We want a child-size research humanoid for university labs that work on walking and handling. They need something one person can lift and hang up by hand. Count on 100 a year. It needs 27 driven axes and two grippers, on 24 V. Keep it under 1 m tall with the arms down, wherever the head looks, and under 22 kg with its battery.

It works on dry, level lab floors. It has to stand, squat until the knees are at a right angle, and walk slowly. Each hand holds 0.5 kg with the arm straight out. From shoulder to fingertip I want at least 350 mm, and the hands should take objects up to 50 mm wide. A charge should last 20 minutes of active work. The head carries the depth camera that the labs already use: 90 x 25 x 25 mm, two M3 threads 45 mm apart in its back, USB-C. The labs also want a network and a USB socket on the robot's back. There must be a stop button that cuts the motors even if one contact or one switching element sticks. It will fall over now and then, and the battery mustn't take the blow.

We're a milling and turning shop, with three-axis machines and a small assembly bench. The plastic printer's bed is 250 mm square, and nothing printed can be larger than that.

# The design

**Where the torque is needed**

I first share out the 27 axes: one at the waist, six in each leg, six in each arm and two in the neck. The grippers come on top. My weight goal is 17 kg, but adding up the pieces gives an estimate of 19.4 kg plus 0.3 kg of wires, so I size the loads on the heavier figure.

The squat sets the knee. With the weight over the ankle and the shank leaning at the joint's limit of 45°, the knee stands 201 x sin 45° = 142 mm ahead of the ankle. Each knee carries half of what is above it, 8.3 kg with both payloads, which makes 8.3 x 9.81 x 0.142 = 11.6 N m.

In the arm, the payload sits 408 mm from the shoulder and asks 0.5 x 9.81 x 0.408 = 2.0 N m. With a 6 N m drive, the arm's own weight may then take 4 N m.

So I want two sizes of drive: 12 N m rated and 36 peak for waist, hips and knees, and 6 and 18 for arms and ankles. One size for all fails at either end. The small one can't hold the squat. The large one has 321 g of motor, gears and output bearing inside against 172 g, and five of them would hang on each shoulder's first drive. That gives nine large modules and sixteen medium ones. Neck and grippers need far less, and take four bought miniature servos of 0.8 N m.

**The joint module**

A single planetary stage of 6:1 would need a motor of over 2 N m for the large module. Two such stages give 36:1, and at 80 per cent efficiency the motor needs 12 / (0.8 x 36) = 0.42 N m. A frameless motor 50 mm across and 14 long is specified for that. Everything goes into a module 60 mm square and 57 long over its flange; the medium one is 50 square and 48 long.

A slim crossed roller bearing, 45 x 56 x 5, carries the output, so a link can be screwed straight to the flange. The flange is also the carrier of the second planet stage. A tilting moment of 36 N m lifts the bearing's rim with 4 x 36 / 0.045 = 3.2 kN, so a fine-threaded steel ring nut has to clamp the inner ring harder than that. I aim at 5 kN.

Motors, gear sets and bearings are bought. We make housing, cap, cover, hub and flange, 2,500 sets a year in two sizes. I mill the first three from 6061-T6: a casting would still need every bore and seat machined. Flange and hub are turned from 7075-T6. Most pockets get corners of 3 mm radius or more, for a 5 mm cutter.

**Hips and legs**

I put hip pitch first, then roll, then yaw. The two pitch modules lie end to end and, with one plate above and one below, are the pelvis. The waist's flange sits directly on the upper plate. Yaw first would let the feet stand closer, but it stacks a module's length between pelvis and hip. The price of my order is a stance of 200 mm. On one leg the hip roll holds (12.4 x 0.1 + 3.5 x 0.2) x 9.81 = 19 N m, from the trunk with the arms and from the lifted leg. That is over its rated 12 and about half its peak, so it is short-time duty.

The knee could hang on one 5 mm cheek. The weight, 190 N, would then act 35.5 mm beside it and lean the leg by about 0.7° in that cheek alone. So the thigh is a fork, with an idler bearing opposite the drive. Hip roll, shoulder roll, elbow and wrist get forks too. The idler slides onto its stub with play and is bonded there, because pressing it on would load the thin cover behind the stub.

At the ankle, two modules in series would leave pitch to one medium drive. With the whole weight on the toe, 100 mm ahead, pitch needs 190 x 0.1 = 19 N m, more than that drive's peak of 18. I therefore put both modules in the shank and lead them to the foot by two push rods. Moving together they pitch the foot with 36 N m at peak, and against each other they roll it. The cranks are 32 mm long. At 45° a rod carries 18 / (0.032 x cos 45°) = 800 N, or about 25 MPa beside its eye, in 7075-T6. Pins stop the cranks at 58°, short of dead centre, and a keel on the ankle cross stops the roll at 24.5°.

**Arms and hands**

Shoulder to elbow is 132 mm, elbow to wrist 144.5 and wrist to fingertip 144, together 420 mm. The arm's plates and the palm are pocketed on their hidden faces to stay within the 4 N m.

The fingers move on parallelograms, so that the pads stay parallel. One servo drives both through two equal gears. The 36 mm cranks swing from 6° to 70°, which opens the pads to 60 mm. Nearly shut, the rated torque presses each pad with 0.8 / (2 x 0.036) = 11 N. To hold 0.5 kg, the rubber pads then need a friction of 4.9 / (2 x 11) = 0.22.

**A frame inside a printed chest**

A load-bearing printed chest would put the shoulder drives' torque into plastic. I use an aluminium frame instead: floor, top, two 3 mm sides and a plate for the electronics. The shoulder modules are screwed to its sides. The chest and back shells only cover it. They are PC-ABS, 247 wide and 249 high, and are printed face down.

The battery holds 216 Wh and stands between padded bars. A 3 mm guard plate lies on the front edges of the frame, with a foam bumper before it. The handle is a 12 mm bar between the frame's sides; the full weight at its middle gives 190 x 118 / 4 = 5.6 N m, or 33 MPa. A hand has 118 x 48 mm there.

The hood over the camera is one bent sheet of 5052.

**Wires and the stop**

Six fused branches leave a hub board: 15 A for each leg, 7.5 A for each arm and the waist, and 3 A for the neck. Each carries supply and CAN. The harnesses run down the back of the limbs, with a braided loop, tied at both ends, wherever they cross a joint, so that no plug takes the bending. The stop button has two normally closed contacts. One holds a relay and the other a transistor cutoff, and the two are in series.

**Putting it together**

Modules are closed and tested first. The pelvis is built on the waist's flange, then each leg downward, since most modules hide the screws of the bracket before them. The shank is built aside, rises into the thigh fork, its stub through a slot, and moves sideways onto its dowels. Torso, head and arms follow, with each shoulder's harness plugged in before its upper arm goes on, then the other harnesses and the shells. For the battery, the chest shell, the guard and one bar come off. The branch fuses sit behind a hatch with two screws.

**Against the brief**

- Axes: met, 27 and two grippers. Supply: 24 V class, but not shown over the whole charge. The 6S2P pack gives 21.6 V nominal and about 18 V when nearly empty; the drives' speed and torque there have to be worked out.
- Hanging: met at rest, with 33 MPa in the handle against a yield of about 275. Lifting: not shown. 19.7 kg is a lot for one person, so the lift to the hook has to be checked by ISO 11228-1, or the gantry needs a winch.
- Height: met, 909 mm with the head fully up, under 1 m.
- Mass: 19.7 kg with wires by estimate, under 22 but over my own 17; to be weighed.
- Squat: to be tested. The estimate of 11.6 N m against 12 rated leaves almost nothing to spare, and holds only while the trunk leans forward enough to keep the weight over the ankle.
- Standing and slow walking: to be tested. The hip roll runs above its rating on one leg, so the controller must set the other foot down as the winding warms. Heat goes with the torque squared, so each leg can stand alone for at most (12 / 19)² = 40 per cent of the time, and the gait must keep to that.
- Payload: estimated just under the shoulder's rated 6 N m; to be tested.
- Reach: met, 420 mm against 350. Grip: met, 60 mm against 50.
- Charge: to be tested. At an expected mean of 19.8 A, 10 Ah lasts 30 minutes.
- Camera: met, 90 x 25 x 25 mm on two M3 screws 45 mm apart, with a USB-C lead. Rear sockets: met, RJ45 and USB-C.
- Stop: to be tested, each channel alone. Catching the robot as it then sinks: missed.
- Falls: guard and bumper are to be tested. If the guard bends by the 2.5 mm that part it from the front battery bar, it must be thicker.
- Printer: met as drawn, 247 x 249 mm on 250. But PC-ABS shrinks by about 0.5 per cent, and making up for that takes 1.2 mm, so the shells must be drawn 1 or 2 mm lower.
- Shop: three-axis milling and turning make the metal parts, except the hood's bends and the grip gears' teeth, which must be bought in, and the square corners of the rear panel's cut-outs, which must be filed. The machine hours for 100 a year are still to be added up.

Three weak spots remain. There are no brakes, so the robot sinks when the stop is pressed, and it must hang by its handle when off. To keep its 19.7 kg off whoever reaches for the button, it must come with a rolling gantry, whose line stays on the handle whenever the motors are live. That need is missed, and the model has no gantry. Before release its height and width, which cost the labs floor room, have to be worked out, and with them a line that follows the squat and still catches softly. The hips sink 394 x (1 - cos 45°) = 115 mm in a squat. A plain line with that much slack, which stretches 5 mm under the robot's weight, would catch it with 1 + √(1 + 2 x 115 / 5) = 7.9 times that weight. That puts 260 MPa into the handle, which yields at about 275. Line, handle, handle screws and the frame's cheeks must then be shown to bear the jerk that is left, from the side as well. The bonded idlers need heat and a puller to come apart. And a change of battery takes ten screws, while charging through the jack at 2 A takes about five hours.

design.py (build123d, millimetres) builds the pieces and their assembly, and ends with product, the parts list, where each made piece names the folder of its shop programs. Its other words: bodies: what moves as one, the first standing still; joins: how the copies of a body hold; joints: a tree, each at 0 in the pose drawn; stops: copies that meet at the end of a range; loops: pins that close a linkage; couples: gears, screws, belts and cables; order: each copy with the way it comes from, and how far; show: about six seconds of the product at work; yearly: how many are made in a year; spec: the ratings, loads, sizes and flows of such a product; drives: what moves each axis; tools: tool points with their payload; balances: it walks, flies, swims or balances; harnesses: wires and cables with their ends, holds and runs, cut to length. Part 1 of 4:

FILE: design.py
"""Child-size research humanoid: 27 axes and two grippers, on the maker's own planetary joint modules."""

import math
from collections import defaultdict
from contextlib import contextmanager
from dataclasses import dataclass
from functools import cache
from itertools import pairwise

from build123d import *


# ---------------------------------------------------------------- skeleton
ANKLE_Z = 52
KNEE_Z = 253
HIP_Z = 446
LEG_X = 100
SHOULDER_X, SHOULDER_Z = 155, 720
HEAD_Z = 839

ARM_SPREAD = 7.5
ELBOW_TURN = 5  # the elbow's axis, outward from straight ahead
HAND_TURN = -20  # the wrist's axis, likewise
HEAD_UP = 15
FINGER_SHUT, FINGER_OPEN = 6, 70  # the finger cranks, from the hand's axis

# ---------------------------------------------------------------- fits and standard parts
LEAD = 0.3  # lead-in chamfer
EDGE = 0.8  # chamfer round the outer plates
PRESS = 0.02
BEARING_PRESS = 0.005  # k5 shafts, N7 seats
BOND = 0.02  # play of a bearing that is set in retaining compound
SLIP = 0.04
END_PLAY = 0.2
RUN_GAP = 0.5  # between faces that pass each other
CORNER = 3  # inside corners that a 5 mm cutter leaves
POCKET_CORNER = 6
CLEARANCE = {2: 2.2, 2.5: 2.9, 3: 3.4, 4: 4.5, 5: 5.5}
PITCH = {2: 0.4, 2.5: 0.45, 3: 0.5, 4: 0.7, 5: 0.8}
SUNK_HEAD = 2.24  # ISO 10642, times the thread
CAP_HEAD = {2: (3.8, 1.5), 2.5: (4.5, 2), 3: (5.5, 2.5), 4: (7, 3)}  # ISO 4762: across, key
BUTTON_HEAD = {2.5: (4.7, 1.4, 1.5), 3: (5.7, 1.65, 2), 4: (7.6, 2.2, 2.5), 5: (9.5, 2.75, 3)}  # ISO 7380: across, high, key
COUNTERBORE = {2.5: 5.2, 3: 6, 4: 8}
TAP_DEPTH, M5_TAP_DEPTH = 8.3, 16
REAMER_ROOM = 0.5  # a blind hole beyond its pin
NUT_AF, NUT_H = 5.5, 2.4  # ISO 4032 M3
ROTOR_BEARING = (5, 11, 5, 6.9)  # 685: bore, outside, width, over the inner ring
ANKLE_BUSH, ANKLE_BUSH_FLANGE, ANKLE_BUSH_PLAY = (8, 10, 5.5), (15, 1), 0.03  # ISO 3547 flanged bush on an f7 pin
IDLER_BEARING = (10, 19, 5, 12.9)  # 6800
IDLER_STUB_PLAY = 0.04  # its inner ring slides onto the milled stub, and is set in medium-strength retaining compound
BEARING_LIP = 1.5

# ---------------------------------------------------------------- joint modules
# The output flange's face is z = 0, the case lies below it, and the sockets are in the two x flats.
PROUD = 2  # the flange beyond the case
PILOT = 1  # the flange in its link
PILOT_RIM = 2
CAP_T, CAP_LIP = 9, 2  # its bore takes the whole outer ring, and behind that the housing's spigot
CHANNEL = (6, 0.4, 8.5)  # down each socket flat: width of its floor, depth, radius of its sides
CROSS_GROOVE = (1.5, 0.8, 1.5)  # between the two small holes of a large module: wide, deep, bowed toward the front
RACE_W, RACE_SECTION, RACE_RELIEF = 5, 5.5, 1.2  # crossed roller bearing
RACE_NIP = 0.02  # with the cap home on the housing's face, the spigot clamps the outer ring by so much
SEAL_T, SEAL_SQUEEZE, SEAL_FREE = 0.5, 0.15, 0.9  # the lip seal in the cap
RING_NUT_T, RING_NUT_PITCH = 2.8, 0.5  # DIN 13-3 fine thread; it clamps the inner ring on the flange's collar with 5 kN
RING_NUT_SLOTS = (6, 3, 0.8)  # for a face socket: how many, wide, deep
THREAD_RELIEF = (0.9, 0.4, 0.5)  # behind the flange's thread: wide, deep, how far it reaches under the ring
FLANGE_T, FLANGE_COLLAR, FLANGE_RECESS, FLANGE_WALL = 10, 1.5, 3, 2
DOWEL_LENGTH, DOWEL_IN = 8, 5
SUN_TEETH, PLANET_TEETH, RING_TEETH = 12, 24, 60
STAGE_RATIO, GEAR_EFFICIENCY = 1 + RING_TEETH // SUN_TEETH, 0.8  # of one stage; of both
TOOTH_GAP = 0.2  # the gear set is drawn at its pitch circles less this
STAGE_GAP, CARRIER_T, PLANET_PIN_IN = 0.3, 1.5, 9.5
MID_WALL, ROTOR_BOSS_D, ROTOR_BOSS_L = 1.5, 16, 11.5
END_TURN, STATOR_RIM, STATOR_YOKE, AIR_GAP = 2.1, 1.6, 2, 0.4
STATOR_SLOTS, ROTOR_POLES = 18, 16
STATOR_LEAD_R, STATOR_LEADS = 19.2, ((1.2, (70, 90, 110)), (0.5, (224, 230)))  # across and angles of the phases' and the thermistor's
HUB_COLLAR, HUB_WALL = 0.8, 2
ROTOR_SPACER = (5.1, 7, 1.5)  # between the rear bearing and the hub: bore, outside, long
ENCODER_RING, ENCODER_RING_SEAT = (17, 25, 1.2), 0.6  # bore, outside, thick
ENCODER_ROD_D, ENCODER_MAGNET, ENCODER_GAP = 2.5, (4, 1), 1.5
BOARD_T, BOARD_SEAT, BOARD_PLAY = 1.6, 0.5, 0.1
BOARD_SCREW, BOARD_EAR = (2, 6), 5  # the driver's two screws, and the width of its ears
COVER_DOWEL = (2.5, 6)
GAP_PAD, BRIDGE_Y = (26, 4, 5), 13.2  # the heat pad over the driver's half bridges
COVER_T, COVER_FLOOR = 8, 1.5
BUS_SOCKET, SOCKET_WINDOW = (14.5, 5.2, 6), 15  # AMASS XT30 (2+2): wide, high, and how deep its plug goes in; its mouth is flush with the flat
SIDE_HOLE_X, SIDE_HOLE_ROWS = 16.5, (-14.5, -24, -38)  # M4 in the y flats of a large module
LOCATING_HOLE = (2.1, 3)  # across, deep
LUG_T = 3  # the lugs that hold a module by its two ends
LUG_THREAD = 10  # in a cradle's edge, for its lug plate


@dataclass(frozen=True)
class Module:
    name: str
    side: float  # across the flats
    corner: float  # over the corners
    length: float
    hub: float  # the flange, and the bore of its bearing
    bolt: float
    bolt_r: float
    bolt_angles: tuple
    dowel: float
    dowel_r: float
    dowel_angles: tuple
    mount: tuple  # x and y of the tapped holes in both ends
    tie: tuple  # x and y of the screws that close the case
    tie_screw: tuple  # thread, length
    locating: tuple  # y and z of the two small holes in each socket flat
    anchors: tuple  # y and the two z of the tie mounts' threads in the first socket flat
    ear: tuple  # x and y of the driver's screws
    cover_dowel: tuple  # x and y
    cap_dowel: tuple
    gear_module: float
    ring: float
    stage_widths: tuple  # first, second
    planet_pin: float
    stator: float
    stack: float
    stator_bore: float
    rotor_bore: float
    board: float
    rod: float  # the output encoder's rod
    rated: float  # N m
    peak: float

    @property
    def race(self):
        return self.hub + 2 * RACE_SECTION

    @property
    def pilot(self):
        """The flange's nose, over which the ring nut passes."""
        return self.hub - 2 * RING_NUT_PITCH

    @property
    def collar(self):
        """Over the flange's collar, and over the ring nut."""
        return self.hub + 2 * FLANGE_COLLAR

    @property
    def boss(self):
        """The rim with which a link sits on the flange."""
        return self.hub + 2 * PILOT_RIM

    @property
    def half(self):
        """Half the case's length."""
        return (self.length - PROUD) / 2

    @property
    def span(self):
        """Half the gap between the plates of a fork round it."""
        return self.half + LUG_T + RUN_GAP

    @property
    def gears_z(self):
        return -FLANGE_T - RUN_GAP

    @property
    def carrier_z(self):
        return self.gears_z - self.stage_widths[1] - STAGE_GAP

    @property
    def wall_z(self):
        return self.carrier_z - CARRIER_T - self.stage_widths[0] - TOOTH_GAP

    @property
    def stack_z(self):
        return self.wall_z - MID_WALL - RUN_GAP - END_TURN

    @property
    def rotor_end(self):
        return self.stack_z - self.stack - HUB_COLLAR

    @property
    def cover_z(self):
        return COVER_T - self.length

    @property
    def board_z(self):
        return self.cover_z + BOARD_SEAT


LARGE = Module(
    "Large", side=60, corner=72, length=57, hub=45, bolt=4, bolt_r=19, bolt_angles=(0, 60, 120, 180, 240, 300),
    dowel=3, dowel_r=19, dowel_angles=(90, 270), mount=(23, 23), tie=(26, 17.5), tie_screw=(3, 50), locating=(9, -19),
    anchors=(13, (-27, -36)), ear=(10.5, 26.5), cover_dowel=(-14, 27), cap_dowel=(27.5, 13), gear_module=0.7, ring=48,
    stage_widths=(4.5, 9), planet_pin=6, stator=50, stack=14, stator_bore=35, rotor_bore=29, board=54, rod=40, rated=12, peak=36)
MEDIUM = Module(
    "Medium", side=50, corner=60, length=48, hub=35, bolt=3, bolt_r=13.5, bolt_angles=(90, 210, 330),
    dowel=2.5, dowel_r=12.5, dowel_angles=(240, 300), mount=(16, 21), tie=(21, 16), tie_screw=(2.5, 40), locating=(7, -14),
    anchors=(12, (-21, -27)), ear=(10.5, 21.5), cover_dowel=(-11.5, 22.5), cap_dowel=(22.5, 11.5), gear_module=0.5, ring=35,
    stage_widths=(3, 5.5), planet_pin=4, stator=44, stack=10.5, stator_bore=29, rotor_bore=24, board=46, rod=32, rated=6, peak=18)

# Miniature servo of the neck and the grippers; its horn's face is z = 0
SERVO_SIDE, SERVO_CORNER, SERVO_LENGTH = 35, 44, 36
SERVO_MOUNT, SERVO_THREAD = 13, 6
SERVO_SOCKET_Z = 6  # from the rear face
SERVO_SEAM, SERVO_HOLES = (5, 0.4), (4, 8)  # the seam of its front cap: from the front, wide; two small holes in each socket flat: y, from the front
HORN_D, HORN_PROUD, HORN_BOLT_R, HORN_BORE, HORN_PILOT = 20, 5, 6.5, 4, 2

# ---------------------------------------------------------------- pelvis and legs
PELVIS_GAP = 2  # between the two hip pitch modules
SADDLE_PAD, SADDLE_T, SADDLE_HORN, SADDLE_FLAT = 2, 7, 18, 21
SADDLE_GRIP = 4  # metal under the heads of the M4 screws
HIP_FLANGE_X = PELVIS_GAP / 2 + LARGE.length
SADDLE_TOP = LARGE.side / 2 + SADDLE_PAD + SADDLE_T
WAIST_Z = HIP_Z + SADDLE_TOP - PILOT
FLANGE_GRIP = 6  # a link's thickness over a flange

HIP_CRADLE_W, HIP_CRADLE_T = 58, 11
HIP_PLATE_W, HIP_PLATE_L, HIP_PLATE_T = 50, 61, 5
HIP_PLATE_SCREWS, HIP_PLATE_CHAMFER = ((0, -44), (-12, -54), (12, -54)), 1.4
HIP_PLATE_DOWELS = (4, 10, ((-12, -47.5), (12, -47.5)))  # across, long, places: they pass the torque on to the fork's base
PLATE_DOWEL_OUT = 3
HIP_EAR = (41, 9, 5)  # the zeroing hook: reach, width, slot
IDLER_PLATE_T, IDLER_PLATE_R, IDLER_POCKET = 6, 13, (20, (-37, -13), 4)  # pocket: wide, from and to, deep
YAW_MOUNT_W, YAW_MOUNT_T, YAW_MOUNT_HOLE_X = 64, 4, 7
YAW_LUG_T, YAW_LUG_STEPS = 8, ((33, 22), (12, 26))  # wide, high
THIGH_TOP = HIP_Z - HIP_PLATE_L - YAW_MOUNT_T - LARGE.length - KNEE_Z  # the yaw flange over the knee
THIGH_W, THIGH_DEPTH, THIGH_T, THIGH_R, THIGH_CHAMFER = 76, 50, 5, 10.5, 1.2
KNEE_FLANGE_X = THIGH_W / 2 - THIGH_T
KNEE_SLOT = 11  # lets the idler's stub into the fork from below
KNEE_CUP_D, KNEE_CUP_RIM, KNEE_CUP_SCREWS = 24, (39, 2), (15.5, (90, 210, 330))  # screws: radius, angles

SHANK_W, SHANK_DEPTH, SHANK_SIDE_T, SHANK_BLOCK_H = 57, 54, 5, 8
SHANK_SCREW_Y = 22
SHANK_FOOT = 35.5  # the ankle fork's bridge over the ankle
SHIN_T, SHIN_TAPER_Z, SHIN_END_Z, SHIN_END_W = 3, 93, 79, 37
SHIN_NOTCH, SHIN_LOW_Z, SHIN_LIP_T = 1, 85, 5
SHIN_POCKET = (44, (100, 202), 1.5)  # in its back: wide, from and to, deep
SHIN_TAB_X, SHIN_TAB_W, SHIN_TOP_SCREWS, SHIN_LOW_SCREWS = -5, 22, 6.5, 7.5
ANKLE_MOTOR_Z = (177, 121)  # outer rod, inner rod
CRANK_R, CRANK_T, CRANK_TIP = 32, 4, 16
CRANK_STOP, CRANK_STOP_R = (6, 10), 28  # a pin over and under each crank stops it at 58 degrees, short of dead centre
ROD_X, ROD_T, ROD_W, ROD_EYE = 41, 6, 8, 21
BALL_D, BALL_W, BALL_NECK, BALL_RING, BALL_RING_W, BALL_SCREW = 12, 12, 8, 16, 4, 5
BALL_BOSS = 10
ANKLE_LUG_GAP, ANKLE_LUG_T, ANKLE_LUG_R = 22, 6.5, 11
CROSS_W = 14
ROLL_STOP = 24.5  # degrees: the controller keeps within 23, and the rods' balls have room to 25.7
KEEL_L, KEEL_DEPTH = 8, 25  # under the cross's rear arm
STOP_LUG_L, STOP_LUG_DEPTHS = 6, (10, 20)  # on the heel post, each side of the keel: from and to under the axis
ANKLE_PIN_L, ANKLE_PIN_HEAD = 12, (13, 1.5)
TOE_POST_Y, TOE_POST_T, TOE_POST_R = -20, 8, 10
TOE_POST_RIB = 1.5  # its middle stands before its flanks
TOE_POST_FLANK = ((20, 0), (20, 2), (17, 2), (16, 14))  # half width, height over the foot plate
TOE_POST_WINDOW = (14, 16, 11)  # wide, high, middle over the foot plate
HEEL_POST_T, HEEL_POST_W, HEEL_POST_R, HEEL_BAR_H = 10, 40, 11, 11
POST_SCREW_X, POST_THREAD = 11.5, 13
TOE_Y, HEEL_Y, BALL_OF_FOOT_Y = -100, 62, -45
FOOT_W, HEEL_W, FOOT_R, FOOT_T, FOOT_CHAMFER, SOLE_T = 57, 50, 20, 10, 3, 8
FOOT_POCKETS, FOOT_POCKET_W, FOOT_POCKET_DEPTH = ((-92, -32), (-16, 24)), 40, 7.5
POST_H = ANKLE_Z - SOLE_T - FOOT_T

# ---------------------------------------------------------------- arms and hands
ARM_CRADLE_W, ARM_CRADLE_T = 42, 6
SHOULDER_REACH, ELBOW_REACH = 45, 35  # from a flange to the axis that it carries
ARM_PLATE_W, ARM_PLATE_L, ARM_PLATE_T = 40, 47.5, 4.5
ARM_PLATE_SCREWS, ARM_THREAD = ((-7.5, -43), (7.5, -43)), 8
ARM_PLATE_DOWELS = (3, 8, ((-13.5, -43), (13.5, -43)))
ARM_PLATE_POCKET = (32, (-38, -22), 2.5)  # in its inner face: wide, from and to, deep
ARM_PLATE_DIMPLE = (14, 1)  # across, deep
ARM_PLATE_CORE = (19, 3.5)  # the hollow in its boss: across, deep
ARM_DROP = 49  # from a fork's axis to the next module
FORK_WING_T, FORK_SPINE, FORK_WINDOW = 3, (33, 10), (29, 34)
FORK_RELIEF = (24, 2)  # wide, deep: room for the collar when the elbow is folded
COLLAR_D, COLLAR_L, COLLAR_CHAMFER = 62, 20, 1
WRIST_BASE_W, WRIST_BASE_T = 46, 8
WRIST_POCKET, WRIST_GRIP = (41, 35.6), 3.5
UPPER_ARM = ARM_DROP + MEDIUM.length + ELBOW_REACH
FOREARM = ARM_DROP + MEDIUM.length + ARM_PLATE_L

# In the hand: x toward the servo, y the way the fingers open, z from the wrist's axis to the fingertips
PALM_T, PALM_BLOCK_H, PALM_BLOCK_W, PALM_NOTCH = 6, 9, 29, 24
PALM_X = (-9, 16)  # inner faces of the two plates
PALM_WALL, PALM_WINDOW = 6, 25
PALM_POCKETS, PALM_POCKET = ((-23, -8), (13, 23)), (22, 4)  # under the module: x from and to; long, deep
PALM_SCREWS = ((-8, 36), (8, 36))
PALM_PLATE_T, SERVO_PLATE_T, PALM_PLATE_W = 3, 4, 42
PALM_PLUG_ROOM = 13  # the inner plate's root is cut back beside the wrist's plug
GRIP_MODULE, GRIP_TEETH, GRIP_GEAR_T, GRIP_BACKLASH = 1, 28, 4, 0.08
GRIP_GEAR_HOLES = (4.5, 8.5, (55, 125, 235, 305))  # for lightness: across, radius, angles
GRIP_THRUST_D, GRIP_SCREW_X = 10, -1.2  # the driven gear's thrust boss; where the heads of the gears' screws bear
GRIP_GEAR = (GRIP_MODULE * GRIP_TEETH / 2, 56)
GRIP_PIVOT = (5, 76)
FINGER_LINK, FINGER_LINK_W, FINGER_LINK_T, FINGER_PIN, FINGER_PIN_PLAY = 36, 8, 6, 4, 0.03
FINGER_W, FINGER_TIP_Z, FINGER_TIP_T, FINGER_TIP_HOLE = 22, 144, 4, 2.2
FINGER_TIP_RECESS = (12, (122, 137))  # in its back, round the hole: wide, from and to
FINGER_TOE_IN = 0.2  # degrees: the pads lie flat once the grip has taken up the pins' play
FINGER_KNUCKLE_R, FINGER_KNUCKLE_W = 5.5, 14
PAD_L, PAD_T, PAD_GAP = 24, 2, 0.1

# ---------------------------------------------------------------- torso
CHEST_FRONT = ((86, 528), (123.5, 679), (123.5, 758), (85, 768), (42, 777))  # half outline: x, z; 249 high for the printer's bed
CHEST_PLAN = ((85, -70), (123.5, -38), (123.5, 40), (85, 72))  # x, y
CHEST_CHIN, CHEST_TAIL = (-53, 560), (62, 537)  # lower facets: y on the underside, z on the face
CHEST_CORNER, CHEST_EDGE, SHELL_T, SHELL_LAP, SHELL_PLAY = 12, 3, 2.5, 3, 0.2
SHOULDER_OPENING, SHOULDER_BEAD = 72, 2.2  # 2.5 clear of all that turns in it; the radius of the bead inside its rim
CHEST_SCREW = (113, 701)
SHELL_BOSS_D, SHELL_GRIP = 11, 3
SHELL_FLOOR_SCREWS = ((46, -46), (46, 40))  # x, y
SHELL_VENT = (48, (-14, -22, -30), 22, 4)  # x, rows in y, long, wide
BACK_WINDOW, BACK_SCREW_X = (96, 568, 757), 50  # wide, from, to
CABLE_SLOT = (56, 38, 58)  # behind the waist: wide, from y, to y
NECK_SLOT = (38, 18, 50)  # behind the neck

FLOOR_Z = WAIST_Z + LARGE.length
FRAME_X, FRAME_TOP, FRAME_Y = 59, 764, (-52, 67)
DECK_T, FRAME_SIDE_T, DECK_SCREW_Y = 6, 3, (-38, 52)
SIDE_WINDOWS = ((-40, 15, 554, 612), (28, 56, 554, 612), (-12, 56, 632, 658), (29, 58, 694, 740), (-44, -29, 710, 752))  # y from, to, z from, to
DECK_WINDOW, DECK_RIM, DECK_WEB = (32, 52, 46), 10, 2.5  # window: x from, to, and length
SHELL_POST, SHELL_POST_Y = 8, -34
BOARD_PLATE_Y, BOARD_PLATE_Z, BOARD_PLATE_SCREW_Z = -26, (634, 757), (650, 686)
BATTERY, BATTERY_Y = (112, 58, 72), -12.5  # 6S2P of 21700 cells
BATTERY_STRAP = (20, 9.5, (52, 70), 1)  # its pull loop: wide, reach, from and to, thick
BATTERY_SOCKET, BATTERY_SOCKET_Z = (16.2, 8.6, 8), 50  # XT60 in its left end: wide, high, deep
XT60_PITCH, XT60_PIN, XT60_SHROUD = 7.2, 3.5, 1.2
BATTERY_BAR, BATTERY_PAD, BATTERY_PLAY = (16, 6), (90, 14, 3, 2), 1  # pad: long, wide, thick, squeezed to; play: under the top bar
GUARD_T, GUARD_TOP = 3, 622  # the plate before the battery
BUMPER, BUMPER_Z = (110, 56, 12), 592  # foam between it and the chest
RESISTOR, RESISTOR_TAB, RESISTOR_HOLES = (62, 28, 7), (7, 2), 27.5  # the brake chopper's; its tabs: long, thick
RESISTOR_AT, RESISTOR_LEAD = (35, 674), (8, 4.5)  # y and z inside the right side of the frame; its leads: off its middle, over its base
COMPUTER, COMPUTER_Z, COMPUTER_HOLES = (90, 70, 26), 700, (41, 22)
COMPUTER_PORT_Z = 12
SOCKETS = {"XT30": (10.6, 5.6, 6.2), "USB-C": (9, 3.4, 7), "JST GH 4": (6.6, 4.6, 3.2), "RJ45": (11.9, 8.5, 14)}  # wide, high, deep
RJ45_COMB = (8.2, 1.6)  # its row of spring contacts: wide, high
COMPUTER_PORTS = {"supply": ("XT30", -37), "service": ("USB-C", -24), "hub": ("USB-C", -10),  # plug, x
                  "sensor": ("JST GH 4", 3), "camera": ("USB-C", 17), "network": ("RJ45", 32)}
STANDOFF_H = 6
POWER_BOARD, POWER_BOARD_Z = (108, 62), 667
HUB_BOARD, HUB_BOARD_Z = (108, 52), 728
HUB_PORTS = {"left leg": (-32, -18), "left arm": (-38, -1), "waist": (-30, 15),  # on the board, whose x is the robot's -x
             "right leg": (32, -18), "right arm": (38, -1), "neck": (32, 15)}
MAIN_FUSE, BRAKE_FUSE, MAIN_GAUGE = 30, 2.5, 12  # amps, amps, AWG
BRANCHES = {"leg": (15, 16, 6), "arm": (7.5, 18, 2.5), "waist": (7.5, 18, 1.5), "neck": (3, 22, 0.5)}  # blade fuse, AWG, mean amps at work
BOARD_HOLE_INSET, BOARD_HOLE = 4.5, 3.2
IMU, IMU_AT, IMU_HOLES = (20, 36, 10), (-43, 44), 14  # on the floor, behind the battery
PANEL_T, PANEL_SCREW_X = 2, 33
PANEL_LAP_TOP = 714  # up to here the panel lies on the edges of the frame's sides, which take a blow on the stop button
HATCH, HATCH_Z, HATCH_LAP = (88, 106), 700, 3  # the opening in line with all seven blade fuses
HATCH_SCREW, HATCH_EAR = (41, 690), 12
CLINCH_NUT = ((6.3, 1.5), (4.2, 1.4))  # M3: body and shank, across and high
HANDLE_AT, HANDLE_D, HANDLE_GRIP_D, HANDLE_SCREW = (130, 750), 12, 20, 5  # y and z; it leaves a hand 118 x 48
HANDLE_CHEEK_R, HANDLE_CHEEK_ROOT, HANDLE_SLOT = 12, (718, 762), 5  # the frame's sides reach through the back shell
STOP_AT, STOP_HOLE, STOP_TABS = (0, 628), 16.2, (4.4, 4, -28)
SWITCH_AT, SWITCH_CUTOUT = (-32, 632), (19.2, 12.9)
JACK_AT, JACK_D = (34, 632), 8
SERVICE_SOCKETS = {"network": ((33, 611), (16, 14.5, 22)), "service": ((-33, 611), (13.5, 6, 16))}  # place; body: wide, high, deep
FAN_AT, FAN_SIDE, FAN_T, FAN_HOLES, FAN_BORE, FAN_HUB = (0, 592), 40, 10, 16, 37.4, 21
GRILLE = (7, 4)  # pitch and width of its slots

# ---------------------------------------------------------------- neck and head
NECK_Z = 815  # the yaw servo's horn
NECK_BASE_T, NECK_UPRIGHT_X, NECK_UPRIGHT_T = 5, -15, 4
HEAD_HORN_X = NECK_UPRIGHT_X - HORN_PROUD
# In the head: y backward and z upward from the pitch axis
HEAD_ARM_W, HEAD_ARM_T, HEAD_ARM_SCREW_Y = 24, 4, 7
HEAD_DECK, HEAD_DECK_REAR = (23.5, 29.5), 22
CAMERA, CAMERA_Y, CAMERA_HOLES = (90, 25, 25), -26, 45  # RealSense D435: two M3, 45 apart
CAMERA_USB_X = 36
CAMERA_WALL = (56, 3)
HOOD_W, HOOD_T, HOOD_R, HOOD_Y = 124, 2, 12, (-68, 56)
HOOD_CHEEK = ((-60, -13), (52, -2))  # its two lower corners
HOOD_SCREWS, HOOD_SIDE_SCREW = (8, 15), (-25, -3)

# ---------------------------------------------------------------- screwed tie mounts
MOUNT, MOUNT_SADDLE, MOUNT_SLOT = (8, 10, 6.5), (4, 4), (4, 2.4)  # long, wide, high; its saddle: height, radius; the tie's slot
MOUNT_SCREW, MOUNT_BASE, MOUNT_THREAD = (2.5, 5), 1.6, 4.8
BUNDLE = 5.5  # the cables on it
IDLER_ANCHOR, IDLER_ANCHOR_BOSS = 22, 6  # from the joint's axis; across
THIGH_ANCHOR_Y = 13
DRUM_ANCHOR = 4  # from the flange, on the shoulder cradle's boss: the arm's lead winds on this inside the chest
PALM_ANCHOR_X, NECK_ANCHOR_X = -18, -4
HEAD_ANCHOR = (17, 19.5)  # y, z: the tie lies in line with the camera's plug
PAD_ANCHOR = (9, 770)  # behind the neck's pad: x, z
SIDE_ANCHORS = {"frame": (50, 623), "waist": (37, 623), "battery": (27, 623), "flank": (50, 690)}  # in the frame's sides: y, z
BAR_ANCHORS, BAR_ANCHOR_Y = ("camera", "hub", "sensor", "network", "service"), 3  # on the top bar, under these ports of the computer

ADD, CUT = Mode.ADD, Mode.SUBTRACT
X, Y, Z = Vector(1, 0, 0), Vector(0, 1, 0), Vector(0, 0, 1)
BOTH = (1, -1)


# ================================================================ features that many pieces share
def corners(x, y, z):
    return [(i * x, j * y, z) for i in BOTH for j in BOTH]


def on_circle(r, angles, z):
    return [(r * math.cos(math.radians(a)), r * math.sin(math.radians(a)), z) for a in angles]


def diagonal(x, y, z):
    return [(s * x, s * y, z) for s in BOTH]


def mirrored(half):
    """A whole outline from its right half."""
    return [*half, *((-x, y) for x, y in reversed(half))]


def slab(sketch, start, end, mode=ADD, on=Plane.XY):
    """Extrudes a sketch between two distances from a plane."""
    extrude(on.offset(min(start, end)) * sketch, amount=abs(end - start), dir=on.z_dir, mode=mode)


def disc(d, start, end, mode=ADD, at=((0, 0),), on=Plane.XY):
    with Locations(*[on.location * Pos(p[0], p[1], (start + end) / 2) for p in at]):
        Cylinder(d / 2, abs(end - start), mode=mode)


def block(xs, ys, zs, mode=ADD):
    with Locations((sum(xs) / 2, sum(ys) / 2, sum(zs) / 2)):
        Box(*(abs(b - a) for a, b in (xs, ys, zs)), mode=mode)


def pocket(us, vs, depths, radius=POCKET_CORNER, on=Plane.XY):
    with BuildSketch(mode=Mode.PRIVATE) as outline:
        with Locations((sum(us) / 2, sum(vs) / 2)):
            RectangleRounded(abs(us[1] - us[0]), abs(vs[1] - vs[0]), radius)
    slab(outline.sketch, *depths, CUT, on)


def across(width, middle=0):
    return middle - width / 2, middle + width / 2


def holes(points, way, d, depth, mouth=None):
    """Holes that start at the points and run along way; mouth is the diameter of a 90 degree chamfer."""
    foot = (Align.CENTER, Align.CENTER, Align.MIN)
    with Locations(*[Plane(p, z_dir=way).location for p in points]):
        Cylinder(d / 2, depth, align=foot, mode=CUT)
        if mouth:
            Cone(mouth / 2, d / 2, (mouth - d) / 2, align=foot, mode=CUT)


def seat(points, way, d, depth):
    holes(points, way, d, depth, d + 2 * LEAD)


def tapped(points, way, m, depth=TAP_DEPTH):
    holes(points, way, m, depth)


def mount_holes(points, way, depth=MOUNT_THREAD):
    tapped(points, way, MOUNT_SCREW[0], depth)


def plain(points, way, m, depth):
    holes(points, way, CLEARANCE[m], depth)


def countersunk(points, way, m, depth):
    holes(points, way, CLEARANCE[m], depth, SUNK_HEAD * m)


def counterbored(points, way, m, depth, grip):
    holes(points, way, CLEARANCE[m], depth)
    holes(points, way, COUNTERBORE[m], depth - grip)


def bearing_seat(point, way, bearing, depth, through, play=-BEARING_PRESS):
    seat([point], way, bearing[1] + play, depth)
    holes([point], way, bearing[1] - 2 * BEARING_LIP, through)


def bush_seat(point, way, sunk, through):
    """For a flanged bush whose outer face lies sunk under the point; the chamfer clears its bend."""
    (flange, wall), outside = ANKLE_BUSH_FLANGE, ANKLE_BUSH[1]
    depth = sunk + SLIP + wall
    holes([point], way, flange + RUN_GAP, depth)
    holes([Vector(point) + depth * way], way, outside - PRESS, through - depth, outside - PRESS + 2 * EDGE)


def flange_holes(m, grip, on=Plane.XY, pilot=True, dowel_depth=None):
    """Pilot, screw holes and dowel holes of a link whose metal lies on the plane's upper side, grip thick."""
    place = lambda points: [on.from_local_coords(p) for p in points]
    if pilot:
        seat(place([(0, 0, -PILOT)]), on.z_dir, m.pilot, PILOT)
    countersunk(place(on_circle(m.bolt_r, m.bolt_angles, grip)), -on.z_dir, m.bolt, grip)
    holes(place(on_circle(m.dowel_r, m.dowel_angles, 0)), on.z_dir, m.dowel + PRESS, dowel_depth or grip)


def case_outline(side, corner):
    """A square whose corners are turned off."""
    with BuildSketch(mode=Mode.PRIVATE) as outline:
        Rectangle(side, side)
        Circle(corner / 2, mode=Mode.INTERSECT)
    return outline.sketch


def lever_outline(d, tip, length):
    """Two circles joined by their tangents; the second lies length along -y."""
    lean = math.asin((d - tip) / 2 / length)
    c, s = math.cos(lean), math.sin(lean)
    with BuildSketch(mode=Mode.PRIVATE) as outline:
        Circle(d / 2)
        with Locations((0, -length)):
            Circle(tip / 2)
        Polygon(*mirrored([(tip / 2 * c, -length - tip / 2 * s), (d / 2 * c, -d / 2 * s)]), align=None)
    return outline.sketch


def turned(*profile):
    """Revolves (diameter, z) corners about z."""
    with BuildSketch(Plane.XZ, mode=Mode.PRIVATE) as section:
        Polygon(*[(d / 2, z) for d, z in profile], align=None)
    revolve(section.sketch, Axis.Z)


def top_rim(part):
    return part.faces().sort_by(Axis.Z)[-1].outer_wire().edges()


def make_ring(bore, outside, start, end):
    with BuildPart() as ring:
        disc(outside, start, end)
        disc(bore, start, end, CUT)
    return ring.part


# ================================================================ standard parts
def make_screw(standard, m, length):
    point = 0.12 * m
    tip = [(0, -length), (m - 2 * point, -length), (m, point - length)]
    with BuildPart() as screw:
        if standard == "ISO10642":
            top, key = 0, BUTTON_HEAD[m][2]
            turned(*tip, (m, -(SUNK_HEAD - 1) * m / 2), (SUNK_HEAD * m, 0), (0, 0))
        elif standard == "ISO4762":
            top, (head, key) = m, CAP_HEAD[m]
            turned(*tip, (m, 0), (head, 0), (head, 0.9 * m), (head - 0.2 * m, m), (0, m))
        else:
            head, top, key = BUTTON_HEAD[m]
            turned(*tip, (m, 0), (head, 0), (head, 0.2 * top), (0.8 * head, 0.65 * top), (0.5 * head, top), (0, top))
        with BuildSketch(Plane.XY.offset(top)):
            RegularPolygon(key / 2, 6, major_radius=False)
        extrude(amount=-0.4 * m, mode=CUT)
    return screw.part


def make_pin(d, length):
    with BuildPart() as pin:
        disc(d, 0, length)
        chamfer(pin.edges().filter_by(GeomType.CIRCLE), d / 10)
    return pin.part


def make_nut(m=3, flats=NUT_AF, height=NUT_H):
    with BuildPart() as nut:
        with BuildSketch():
            RegularPolygon(flats / 2, 6, major_radius=False)
            Circle(m / 2, mode=CUT)
        extrude(amount=height)
    return nut.part


def make_standoff():
    with BuildPart() as standoff:
        with BuildSketch():
            RegularPolygon(NUT_AF / 2, 6, major_radius=False)
        extrude(amount=STANDOFF_H)
        disc(3, -STANDOFF_H, 0)
        tapped([(0, 0, STANDOFF_H)], -Z, 3, 0.75 * STANDOFF_H)
    return standoff.part


def make_bush():
    (bore, outside, length), (flange, wall) = ANKLE_BUSH, ANKLE_BUSH_FLANGE
    with BuildPart() as bush:
        turned((bore + 2 * LEAD, 0), (flange, 0), (flange, -wall), (outside, -wall), (outside, LEAD - length), (outside - LEAD, -length), (bore, -length), (bore, -LEAD))
    return bush.part


def make_inner_ring(bearing):
    """Balls and seals are drawn as part of the outer ring"""
    bore, _, width, shoulder = bearing
    return make_ring(bore, shoulder, 0, width)


def make_outer_ring(bearing):
    _, outside, width, shoulder = bearing
    return make_ring(shoulder + 2 * SLIP, outside, 0, width)


# ================================================================ joint module
def module_outline(m):
    floor, deep, radius = CHANNEL
    with BuildSketch(mode=Mode.PRIVATE) as outline:
        add(case_outline(m.side, m.corner))
        with Locations(*diagonal(m.side / 2 - deep + radius, 0, 0)):
            SlotCenterToCenter(floor, 2 * radius, rotation=90, mode=CUT)
    return outline.sketch


def driver_outline(m, play=0):
    """A disc with two ears for its screws."""
    with BuildSketch(mode=Mode.PRIVATE) as outline:
        Circle(m.board / 2 + play)
        SlotCenterPoint((0, 0), m.ear, BOARD_EAR + 2 * play)
        fillet([v for v in outline.vertices() if abs(math.hypot(v.X, v.Y) - m.board / 2 - play) < PRESS and abs(v.Y) > PRESS], 1 - play)
    return outline.sketch


def make_bearing_cap(m):
    """Front of the case: it seats the output bearing's outer ring over its whole width and holds the seal. A spigot centres it, and a dowel clocks it."""
    back = -PROUD - CAP_T
    with BuildPart() as cap:
        slab(module_outline(m), back, -PROUD)
        seat([(0, 0, back)], Z, m.race + BOND, CAP_T - CAP_LIP)
        disc(m.race - 2 * BEARING_LIP, back, -PROUD - CAP_LIP + RACE_RELIEF, CUT)
        disc(m.collar + 2 * SEAL_FREE, back, -PROUD, CUT)
        holes([(*m.cap_dowel, back)], Z, COVER_DOWEL[0] + PRESS / 2, COVER_DOWEL[1] / 2 + REAMER_ROOM)
        tapped(corners(*m.mount, -PROUD), -Z, m.bolt, CAP_T)
        tapped(corners(*m.tie, -PROUD), -Z, m.tie_screw[0], CAP_T)
    return cap.part


def seal_sizes(m):
    return m.collar - 2 * SEAL_SQUEEZE, m.race - 2 * BEARING_LIP - END_PLAY


def make_seal(m):
    """Bonded into the cap; its free inner edge wipes the ring nut."""
    return make_ring(*seal_sizes(m), 0, SEAL_T)


def cross_groove(m, s):
    """The middle line of the groove's floor, in the flat on side s."""
    (y, z), (_, deep, bow) = m.locating, CROSS_GROOVE
    x = s * (m.side / 2 - deep)
    return Edge.make_three_point_arc((x, -y, z), (x, 0, z + bow), (x, y, z))


def make_housing(m):
    """Gear room in front, motor room behind, and between them the wall with the rotor's bearing boss."""
    front, boss_end = -PROUD - CAP_T, m.wall_z - ROTOR_BOSS_L
    spigot, land = m.race + BOND - SLIP, RACE_NIP - PROUD - CAP_LIP - RACE_W
    with BuildPart() as housing:
        slab(module_outline(m), m.cover_z, front)
        turned((0, front), (spigot, front), (spigot, land - LEAD), (spigot - 2 * LEAD, land), (0, land))
        disc(m.race - 2 * BEARING_LIP, m.gears_z, land, CUT)
        holes([(*m.cap_dowel, front)], -Z, COVER_DOWEL[0] - PRESS, COVER_DOWEL[1] / 2 + REAMER_ROOM)
        seat([(0, 0, m.gears_z)], -Z, m.ring, m.gears_z - m.wall_z)
        slab(driver_outline(m, BOARD_PLAY), m.cover_z, m.board_z, CUT)
        seat([(0, 0, m.board_z)], Z, m.stator + SLIP, m.stack_z - m.board_z)
        disc(m.stator - STATOR_RIM, m.stack_z, m.wall_z - MID_WALL, CUT)
        disc(ROTOR_BOSS_D, boss_end, m.wall_z - MID_WALL)
        bearing_seat((0, 0, m.wall_z), -Z, ROTOR_BEARING, 2 * ROTOR_BEARING[2] + RUN_GAP, ROTOR_BOSS_L, BOND)
        tapped(diagonal(*m.ear, m.board_z), Z, *BOARD_SCREW)
        holes(diagonal(*m.cover_dowel, m.cover_z), Z, COVER_DOWEL[0] - PRESS, COVER_DOWEL[1] / 2 + REAMER_ROOM)
        plain(corners(*m.tie, front), -Z, m.tie_screw[0], front - m.cover_z)
        holes(corners(*m.mount, front), -Z, m.bolt + 1.5, front - m.cover_z)  # for lightness, and room for long mounting screws
        for s in BOTH:
            holes([(s * m.side / 2, j * m.locating[0], m.locating[1]) for j in BOTH], -s * X, *LOCATING_HOLE)
            if m is LARGE:
                tapped([(i * SIDE_HOLE_X, s * m.side / 2, z) for i in BOTH for z in SIDE_HOLE_ROWS], -s * Y, m.bolt)
                floor = Plane.YZ.offset(s * (m.side / 2 - CROSS_GROOVE[1]))
                with BuildSketch(floor):
                    SlotArc(floor.to_local_coords(cross_groove(m, s)), CROSS_GROOVE[0])
                extrude(amount=CROSS_GROOVE[1], dir=s * X, mode=CUT)
        mount_holes([(m.side / 2, j * m.anchors[0], z) for j in BOTH for z in m.anchors[1]], -X)
    return housing.part


def make_cover(m, idler=False):
    """Rear cover, dowelled to the housing, with a window for each socket. In a fork it carries the idler's stub."""
    rear, floor = -m.length, COVER_FLOOR - m.length
    thread, length = m.tie_screw
    with BuildPart() as cover:
        slab(module_outline(m), rear, m.cover_z)
        slab(driver_outline(m, BOARD_PLAY), floor, m.cover_z, CUT)
        holes(diagonal(*m.cover_dowel, m.cover_z), -Z, COVER_DOWEL[0] + PRESS / 2, COVER_DOWEL[1] / 2 + REAMER_ROOM)
        block(across(m.side), across(SOCKET_WINDOW), (floor, m.cover_z), CUT)
        counterbored(corners(*m.tie, rear), Z, thread, COVER_T, m.cover_z + PROUD + RUN_GAP + length)
        tapped(corners(*m.mount, rear), Z, m.bolt, COVER_T)
        if idler:
            bore, _, width, shoulder = IDLER_BEARING
            stub, step, start = bore - IDLER_STUB_PLAY, rear - LUG_T + RUN_GAP, rear - LUG_T - RUN_GAP
            turned((0, rear), (m.rotor_bore, rear), (m.rotor_bore, step), (shoulder - RUN_GAP, step), (shoulder - RUN_GAP, start),
                   (stub, start), (stub, start - width + LEAD), (stub - 2 * LEAD, start - width), (0, start - width))
    return cover.part


def planet_centres(m, z):
    return on_circle(m.gear_module * (SUN_TEETH + PLANET_TEETH) / 2, (30, 150, 270), z)


def rod_start(m):
    """Where the output encoder's rod meets its magnet."""
    return m.board_z + ENCODER_GAP + ENCODER_MAGNET[1]


def make_output_flange(m):
    """Output flange, and carrier of the second stage's planets, whose pins go through its whole thickness."""
    nose, journal, (wide, deep, under) = m.pilot - SLIP, m.hub - BOND, THREAD_RELIEF
    relief = -PROUD - CAP_LIP - under
    shoulder, recess = -PROUD - CAP_LIP - RACE_W, round(m.gear_module * (SUN_TEETH + PLANET_TEETH) - m.planet_pin - 2 * FLANGE_WALL)
    with BuildPart() as flange:
        turned((0, -FLANGE_RECESS), (recess, -FLANGE_RECESS), (recess, 0), (nose - 2 * LEAD, 0), (nose, -LEAD), (nose, -PILOT),
               (journal, -PILOT - LEAD), (journal, shoulder), (m.collar, shoulder), (m.collar, -FLANGE_T), (0, -FLANGE_T))
        add(make_ring(m.hub - 2 * deep, m.collar, relief, relief + wide), mode=CUT)
        tapped(on_circle(m.bolt_r, m.bolt_angles, 0), -Z, m.bolt)
        holes(on_circle(m.dowel_r, m.dowel_angles, 0), -Z, m.dowel - PRESS, DOWEL_IN + REAMER_ROOM)
        holes(planet_centres(m, -FLANGE_T), Z, m.planet_pin - PRESS / 2, FLANGE_T)
        holes([(0, 0, -FLANGE_T)], Z, ENCODER_ROD_D - PRESS, rod_start(m) + m.rod + FLANGE_T + REAMER_ROOM)
    return flange.part


def make_ring_nut(m):
    """Clamps the output bearing's inner ring, and is set with threadlocker. The seal runs on its rim, behind the slots."""
    count, wide, deep = RING_NUT_SLOTS
    with BuildPart() as nut:
        turned((m.hub, 0), (m.collar, 0), (m.collar, RING_NUT_T - LEAD), (m.collar - 2 * LEAD, RING_NUT_T), (m.hub, RING_NUT_T))
        with Locations((0, 0, RING_NUT_T)):
            with PolarLocations(m.hub / 2, count):
                Box(4 * FLANGE_COLLAR, wide, 2 * deep, mode=CUT)
    return nut.part


def make_rotor_hub(m):
    """A cup that reaches over the bearing boss and carries the magnet ring. It is pressed home on the spacer, with the pinion on an anvil."""
    tube, collar, back = m.rotor_bore - SLIP, m.rotor_bore + 2 * BEARING_LIP, m.stack_z - m.stack
    room, floor = m.rotor_bore - 2 * HUB_WALL, m.wall_z - ROTOR_BOSS_L - RUN_GAP
    pilot, end, bore = ENCODER_RING[0] - SLIP, m.rotor_end - ENCODER_RING_SEAT, ROTOR_BEARING[0] - PRESS
    with BuildPart() as hub:
        turned((room, m.stack_z), (tube - 2 * LEAD, m.stack_z), (tube, m.stack_z - LEAD), (tube, back), (collar, back), (collar, m.rotor_end),
               (pilot, m.rotor_end), (pilot, end), (bore, end), (bore, floor - LEAD), (bore + 2 * LEAD, floor), (room, floor))
    return hub.part


def make_race(m, outer):
    """One ring of the crossed roller bearing; the rollers are drawn as a ridge on the inner one"""
    front, gap = -PROUD - CAP_LIP, m.hub + RACE_SECTION + (2 * SLIP if outer else 0)
    free = m.race if outer else m.hub
    with BuildPart() as race:
        turned((free, front), (gap, front), (gap, front - 0.3 * RACE_W), (gap + 0.4 * RACE_W, front - 0.5 * RACE_W),
               (gap, front - 0.7 * RACE_W), (gap, front - RACE_W), (free, front - RACE_W))
    return race.part


def make_ring_gear(m):
    return make_ring(m.gear_module * RING_TEETH, m.ring + 2 * PRESS, m.wall_z, m.gears_z)


def make_output_planets(m):
    """The second stage's three planets on their needle pins, with their thrust washer."""
    centres = planet_centres(m, 0)
    with BuildPart() as planets:
        disc(m.gear_module * (RING_TEETH - SUN_TEETH), m.gears_z, -FLANGE_T)
        disc(2 * ENCODER_ROD_D, m.gears_z, -FLANGE_T, CUT)
        disc(m.gear_module * PLANET_TEETH - TOOTH_GAP, m.gears_z - m.stage_widths[1], m.gears_z, at=centres)
        disc(m.planet_pin, -FLANGE_T, PLANET_PIN_IN - FLANGE_T, at=centres)
    return planets.part


def make_first_stage(m):
    """The floating first carrier with its three planets and the second sun."""
    back = m.carrier_z - CARRIER_T
    with BuildPart() as stage:
        disc(m.gear_module * SUN_TEETH - TOOTH_GAP, m.carrier_z, m.gears_z - TOOTH_GAP)
        disc(m.gear_module * RING_TEETH - TOOTH_GAP / 2, back, m.carrier_z)
        disc(m.gear_module * PLANET_TEETH - TOOTH_GAP, back - m.stage_widths[0], back, at=planet_centres(m, 0))
        disc(ENCODER_ROD_D + 2 * END_PLAY, back, m.gears_z, CUT)
    return stage.part


def make_sun_shaft(m):
    pinion, shaft, bore = m.gear_module * SUN_TEETH - TOOTH_GAP, ROTOR_BEARING[0] + BEARING_PRESS, ENCODER_ROD_D + 2 * END_PLAY
    shoulder = ROTOR_BEARING[3] - RUN_GAP
    front, stop, end = m.carrier_z - CARRIER_T - TOOTH_GAP, m.wall_z - RUN_GAP, m.rotor_end - LEAD
    with BuildPart() as sun:
        turned((bore, front), (pinion, front), (pinion, m.wall_z), (shoulder, m.wall_z), (shoulder, stop), (shaft, stop),
               (shaft, end + LEAD), (shaft - LEAD, end), (bore, end))
    return sun.part


def stator_slots(m):
    inner, outer = m.stator_bore / 2 + STATOR_YOKE / 2, m.stator / 2 - STATOR_YOKE
    wedge = 0.5 * math.pi / STATOR_SLOTS
    with BuildSketch(mode=Mode.PRIVATE) as slots:
        with PolarLocations(0, STATOR_SLOTS):
            Polygon((inner, -inner * wedge), (outer, -outer * wedge), (outer, outer * wedge), (inner, inner * wedge), align=None)
    return slots.sketch


def make_stator(m):
    with BuildPart() as stack:
        add(make_ring(m.stator_bore, m.stator, m.stack_z - m.stack, m.stack_z))
        slab(stator_slots(m), m.stack_z - m.stack, m.stack_z, CUT)
    return stack.part


def make_windings(m):
    """Potted coils and end turns, and the leads of the three phases and the thermistor, which are soldered into the driver."""
    back = m.stack_z - m.stack
    with BuildPart() as windings:
        slab(stator_slots(m), back, m.stack_z)
        for start in (m.stack_z, back - END_TURN):
            add(make_ring(m.stator_bore + 2 * RUN_GAP, m.stator - 2 * STATOR_RIM, start, start + END_TURN))
        for d, angles in STATOR_LEADS:
            disc(d, m.board_z - BOARD_T - RUN_GAP, back - END_TURN, at=on_circle(STATOR_LEAD_R, angles, 0))
    return windings.part


def make_magnet_ring(m):
    outside = m.stator_bore - 2 * AIR_GAP
    return make_ring(m.rotor_bore, outside, m.stack_z - m.stack, m.stack_z)


def make_driver(m):
    """It lies face down in the module, so that its y is the module's -y."""
    with BuildPart() as board:
        slab(driver_outline(m), -BOARD_T, 0, on=Plane((0, 0, 0), X, -Z))
        plain(diagonal(m.ear[0], -m.ear[1], 0), Z, BOARD_SCREW[0], BOARD_T)
        for d, angles in STATOR_LEADS:
            holes(on_circle(STATOR_LEAD_R, [-a for a in angles], 0), Z, d + END_PLAY, BOARD_T)
    return board.part

def make_servo_case():
    front, rear = -HORN_PROUD, -HORN_PROUD - SERVO_LENGTH
    (wide, high, deep), (seam_z, seam) = BUS_SOCKET, SERVO_SEAM
    with BuildPart() as case:
        slab(case_outline(SERVO_SIDE, SERVO_CORNER), rear, front)
        chamfer(case.edges().group_by(Axis.Z)[0], EDGE)
        disc(SERVO_CORNER, *across(seam, front - seam_z), CUT)
        slab(case_outline(SERVO_SIDE - seam, SERVO_CORNER - seam), *across(seam, front - seam_z))
        disc(HORN_D + 2 * SLIP, front - HORN_PROUD, front, CUT)
        tapped(corners(SERVO_MOUNT, SERVO_MOUNT, front), -Z, 2.5, SERVO_THREAD + 1)
        tapped(corners(SERVO_MOUNT, SERVO_MOUNT, rear), Z, 2.5, SERVO_THREAD + 1)
        for s in BOTH:
            block((s * SERVO_SIDE / 2, s * (SERVO_SIDE / 2 - deep)), across(wide), across(high, rear + SERVO_SOCKET_Z), CUT)
            holes([(s * SERVO_SIDE / 2, j * SERVO_HOLES[0], front - SERVO_HOLES[1]) for j in BOTH], -s * X, *LOCATING_HOLE)
    return case.part


def horn_bolts(z, step=90):
    return on_circle(HORN_BOLT_R, range(0, 360, step), z)


def make_servo_horn():
    with BuildPart() as horn:
        disc(HORN_D, -2 * HORN_PROUD, 0)
        seat([(0, 0, 0)], -Z, HORN_BORE + FINGER_PIN_PLAY, HORN_PROUD)
        tapped(horn_bolts(0), -Z, 2.5, SERVO_THREAD + 1)
    return horn.part


# ================================================================ brackets that legs and arms share
def lug_screws(m, hole, thick):
    """A lug plate's screws, into the module and into its cradle's edge; y runs from the module's axis toward the cradle."""
    return [(i * hole[0], y, LUG_T) for y in (hole[1], (m.side + thick) / 2) for i in BOTH]


def make_lug_plate(m, hole, width, thick):
    """The two front lugs of a cradle. They are screwed on once the module lies against the rear ones, so that any case goes in."""
    margin, screws = m.bolt + 1, lug_screws(m, hole, thick)
    with BuildPart() as plate:
        block(across(width), (hole[1] - margin, screws[-1][1] + margin), (0, LUG_T))
        fillet(plate.edges().filter_by(Axis.Z), BEARING_LIP)
        pocket(across(2 * (hole[0] - margin)), (0, m.boss / 2 + 2 * RUN_GAP), (0, LUG_T), CORNER)
        countersunk(screws, -Z, m.bolt, LUG_T)
    return plate.part


def make_cradle(m, reach, width, thick, grip=FLANGE_GRIP, anchor=None):
    """Sits on a flange at z = 0 and holds the next module, whose axis runs along y at z = reach, by two lugs behind and a lug plate in front.
    anchor: tie mounts sit on a flat of the "boss" and on the edge opposite (either way up), or one on its "rear" edge."""
    flat, rear, margin = reach - m.side / 2, -m.half - LUG_T, m.bolt + 1
    hole_x, hole_z = m.mount[0], reach - m.mount[1]
    with BuildPart() as cradle:
        disc(m.boss, -PILOT, flat - thick)
        block(across(width), (rear, m.half), (flat - thick, flat))
        if anchor == "boss":
            block(across(m.boss + 2 * RUN_GAP), across(MOUNT[0]), (-PILOT, flat))
            for s in BOTH:
                mount_holes([(s * (m.boss / 2 + RUN_GAP), 0, DRUM_ANCHOR), (s * width / 2, 0, flat - thick / 2)], -s * X)
        elif anchor == "rear":
            mount_holes([(0, rear, flat - thick / 2)], Y)
        block(across(width), (rear, -m.half), (flat, hole_z + margin))
        block(across(2 * (hole_x - margin)), (rear, -m.half), (reach - m.boss / 2 - 2 * RUN_GAP, reach), CUT)
        disc(2 * (m.bolt_r + CORNER) + m.bolt, grip, flat, CUT)
        disc(2 * m.bolt_r - 3 * m.bolt, 0, flat, CUT)
        flange_holes(m, grip)
        countersunk([(i * hole_x, rear, hole_z) for i in BOTH], Y, m.bolt, LUG_T)
        tapped([(i * hole_x, m.half, flat - thick / 2) for i in BOTH], -Y, m.bolt, LUG_THREAD)
    return cradle.part


def make_drive_plate(m, width, length, thick, screws, dowels, ear=0, dimple=False):
    """The plate of a fork that sits on the flange, raised so that it passes over the cradle's lugs."""
    inner = m.span - m.half - PROUD
    with BuildPart() as plate:
        with BuildSketch(Plane.XY.offset(inner)):
            Circle(width / 2)
            Rectangle(width, length, align=(Align.CENTER, Align.MAX))
        extrude(amount=thick)
        chamfer(top_rim(plate), HIP_PLATE_CHAMFER if ear else EDGE)
        disc(m.boss, -PILOT, inner)
        if ear:
            reach, wide, slot = HIP_EAR
            with BuildSketch(Plane.XY.offset(inner)):
                with Locations((ear * reach / 2, 0)):
                    RectangleRounded(reach, wide, CORNER)
                with Locations((ear * (reach - slot - BEARING_LIP), wide / 2)):
                    SlotOverall(wide + CORNER, slot, rotation=90, mode=CUT)
            extrude(amount=thick - 2 * EDGE)
        else:
            pocket(across(ARM_PLATE_POCKET[0]), ARM_PLATE_POCKET[1], (inner, inner + ARM_PLATE_POCKET[2]))
            holes([(0, 0, 0)], Z, *ARM_PLATE_CORE)
        if dimple:
            holes([(0, 0, inner + thick)], -Z, *ARM_PLATE_DIMPLE)
        flange_holes(m, inner + thick, dowel_depth=DOWEL_LENGTH - DOWEL_IN + REAMER_ROOM if ear else None)
        countersunk([(x, y, inner + thick) for x, y in screws], -Z, 3, thick)
        holes([(x, y, inner) for x, y in dowels[2]], Z, dowels[0] + PRESS / 2, PLATE_DOWEL_OUT + REAMER_ROOM)
    return plate.part


def make_idler_plate(width, length, screws):
    """The plate of a fork that carries the idler bearing. Its plain holes let it find the joint's axis before it is tightened"""
    with BuildPart() as plate:
        with BuildSketch():
            Circle(IDLER_PLATE_R)
            Polygon(*mirrored([(width / 2, -length), (width / 2, IDLER_PLATE_R - length), (IDLER_PLATE_R, -length / 2), (IDLER_PLATE_R, 0)]), align=None)
        extrude(amount=IDLER_PLATE_T)
        bearing_seat((0, 0, 0), Z, IDLER_BEARING, IDLER_BEARING[2], IDLER_PLATE_T)
        pocket(across(IDLER_POCKET[0]), IDLER_POCKET[1], (0, IDLER_POCKET[2]))
        disc(IDLER_ANCHOR_BOSS, IDLER_PLATE_T - MOUNT_THREAD, IDLER_PLATE_T, at=[(0, -IDLER_ANCHOR)])
        mount_holes([(0, -IDLER_ANCHOR, IDLER_PLATE_T)], -Z)
        plain([(x, y, 0) for x, y in screws], Z, 3, IDLER_PLATE_T)
    return plate.part


def fork_holes(m, screws, dowels, axis_z, front=-1, depth=TAP_DEPTH):
    """In the base of a fork: threads for both plates, and dowel holes for the drive plate, which lies toward front * y."""
    d, length, spots = dowels
    for s in BOTH:
        tapped([(x, s * m.span, axis_z + y) for x, y in screws], -s * Y, 3, depth)
    holes([(x, front * m.span, axis_z + y) for x, y in spots], -front * Y, d - PRESS, depth if m is LARGE else length - PLATE_DOWEL_OUT + REAMER_ROOM)


def saddle(xs, pads, horns):
    """A plate over a large module that lies along x: pads bear on its flat, and horns reach round its corners."""
    flat = LARGE.side / 2
    block(xs, across(LARGE.side), (flat + SADDLE_PAD, SADDLE_TOP))
    for pad in pads:
        block(pad, across(2 * SADDLE_FLAT), (flat, flat + SADDLE_PAD))
    tip = SADDLE_FLAT + EDGE
    with BuildSketch(mode=Mode.PRIVATE) as section:
        Polygon(*mirrored([(SADDLE_FLAT, flat), (flat - EDGE, tip), (flat, tip), (flat, flat + SADDLE_PAD)]), align=None)
    for horn in horns:
        slab(section.sketch, *horn, on=Plane.YZ)


def saddle_screws(flange_x, rows, z, way=1):
    return [(way * (flange_x + SIDE_HOLE_ROWS[k]), j * SIDE_HOLE_X, z) for k in rows for j in BOTH]


# ================================================================ pelvis and legs
def pelvis_screws(upper, z):
    return [p for s in BOTH for p in saddle_screws(HIP_FLANGE_X, (0, 1) if upper else (0, 2), z, s)]


def make_pelvis_plate(upper):
    """Joins the two hip pitch modules; the upper one sits on the waist's flange."""
    end = HIP_FLANGE_X - PROUD
    pad = HIP_FLANGE_X + SIDE_HOLE_ROWS[1 if upper else 2] - LARGE.bolt - 1
    with BuildPart() as plate:
        saddle(across(2 * end), [(s * pad, s * end) for s in BOTH], [(s * (end - SADDLE_HORN), s * end) for s in BOTH])
        counterbored(pelvis_screws(upper, SADDLE_TOP), -Z, 4, SADDLE_T + SADDLE_PAD, SADDLE_GRIP)
        if upper:
            flange_holes(LARGE, FLANGE_GRIP, Plane((0, 0, SADDLE_TOP - PILOT), X, -Z))
            disc(2 * LARGE.bolt_r - 3 * LARGE.bolt, 0, SADDLE_TOP, CUT)
        else:
            for s in BOTH:
                pocket((s * CORNER, s * (end - 2 * SADDLE_GRIP)), across(SADDLE_FLAT), (0, SADDLE_TOP))
    return plate.part


def make_hip_cradle():
    return make_cradle(LARGE, LEG_X - HIP_FLANGE_X, HIP_CRADLE_W, HIP_CRADLE_T)


def make_hip_lug_plate():
    return make_lug_plate(LARGE, LARGE.mount, HIP_CRADLE_W, HIP_CRADLE_T)


def make_hip_plate(side):
    return make_drive_plate(LARGE, HIP_PLATE_W, HIP_PLATE_L, HIP_PLATE_T, HIP_PLATE_SCREWS, HIP_PLATE_DOWELS, ear=side)


def make_hip_idler_plate():
    return make_idler_plate(ARM_PLATE_W, HIP_PLATE_L, HIP_PLATE_SCREWS)


def make_yaw_mount():
    """Closes the hip's fork, and carries the hip yaw module by its rear face."""
    with BuildPart() as mount:
        with BuildSketch():
            RectangleRounded(YAW_MOUNT_W, 2 * LARGE.span, POCKET_CORNER)
            Circle(LARGE.bolt_r, mode=CUT)
        extrude(amount=YAW_MOUNT_T)
        for s in BOTH:
            for wide, high in YAW_LUG_STEPS:
                block(across(wide), (s * LARGE.span, s * (LARGE.span - YAW_LUG_T)), (0, high))
        fork_holes(LARGE, HIP_PLATE_SCREWS, HIP_PLATE_DOWELS, HIP_PLATE_L + YAW_MOUNT_T, depth=YAW_LUG_T)
        holes([(i * YAW_MOUNT_HOLE_X, -LARGE.span, YAW_MOUNT_T / 2) for i in BOTH], Y, *LOCATING_HOLE)
        countersunk(corners(*LARGE.mount, YAW_MOUNT_T), -Z, 4, YAW_MOUNT_T)
    return mount.part
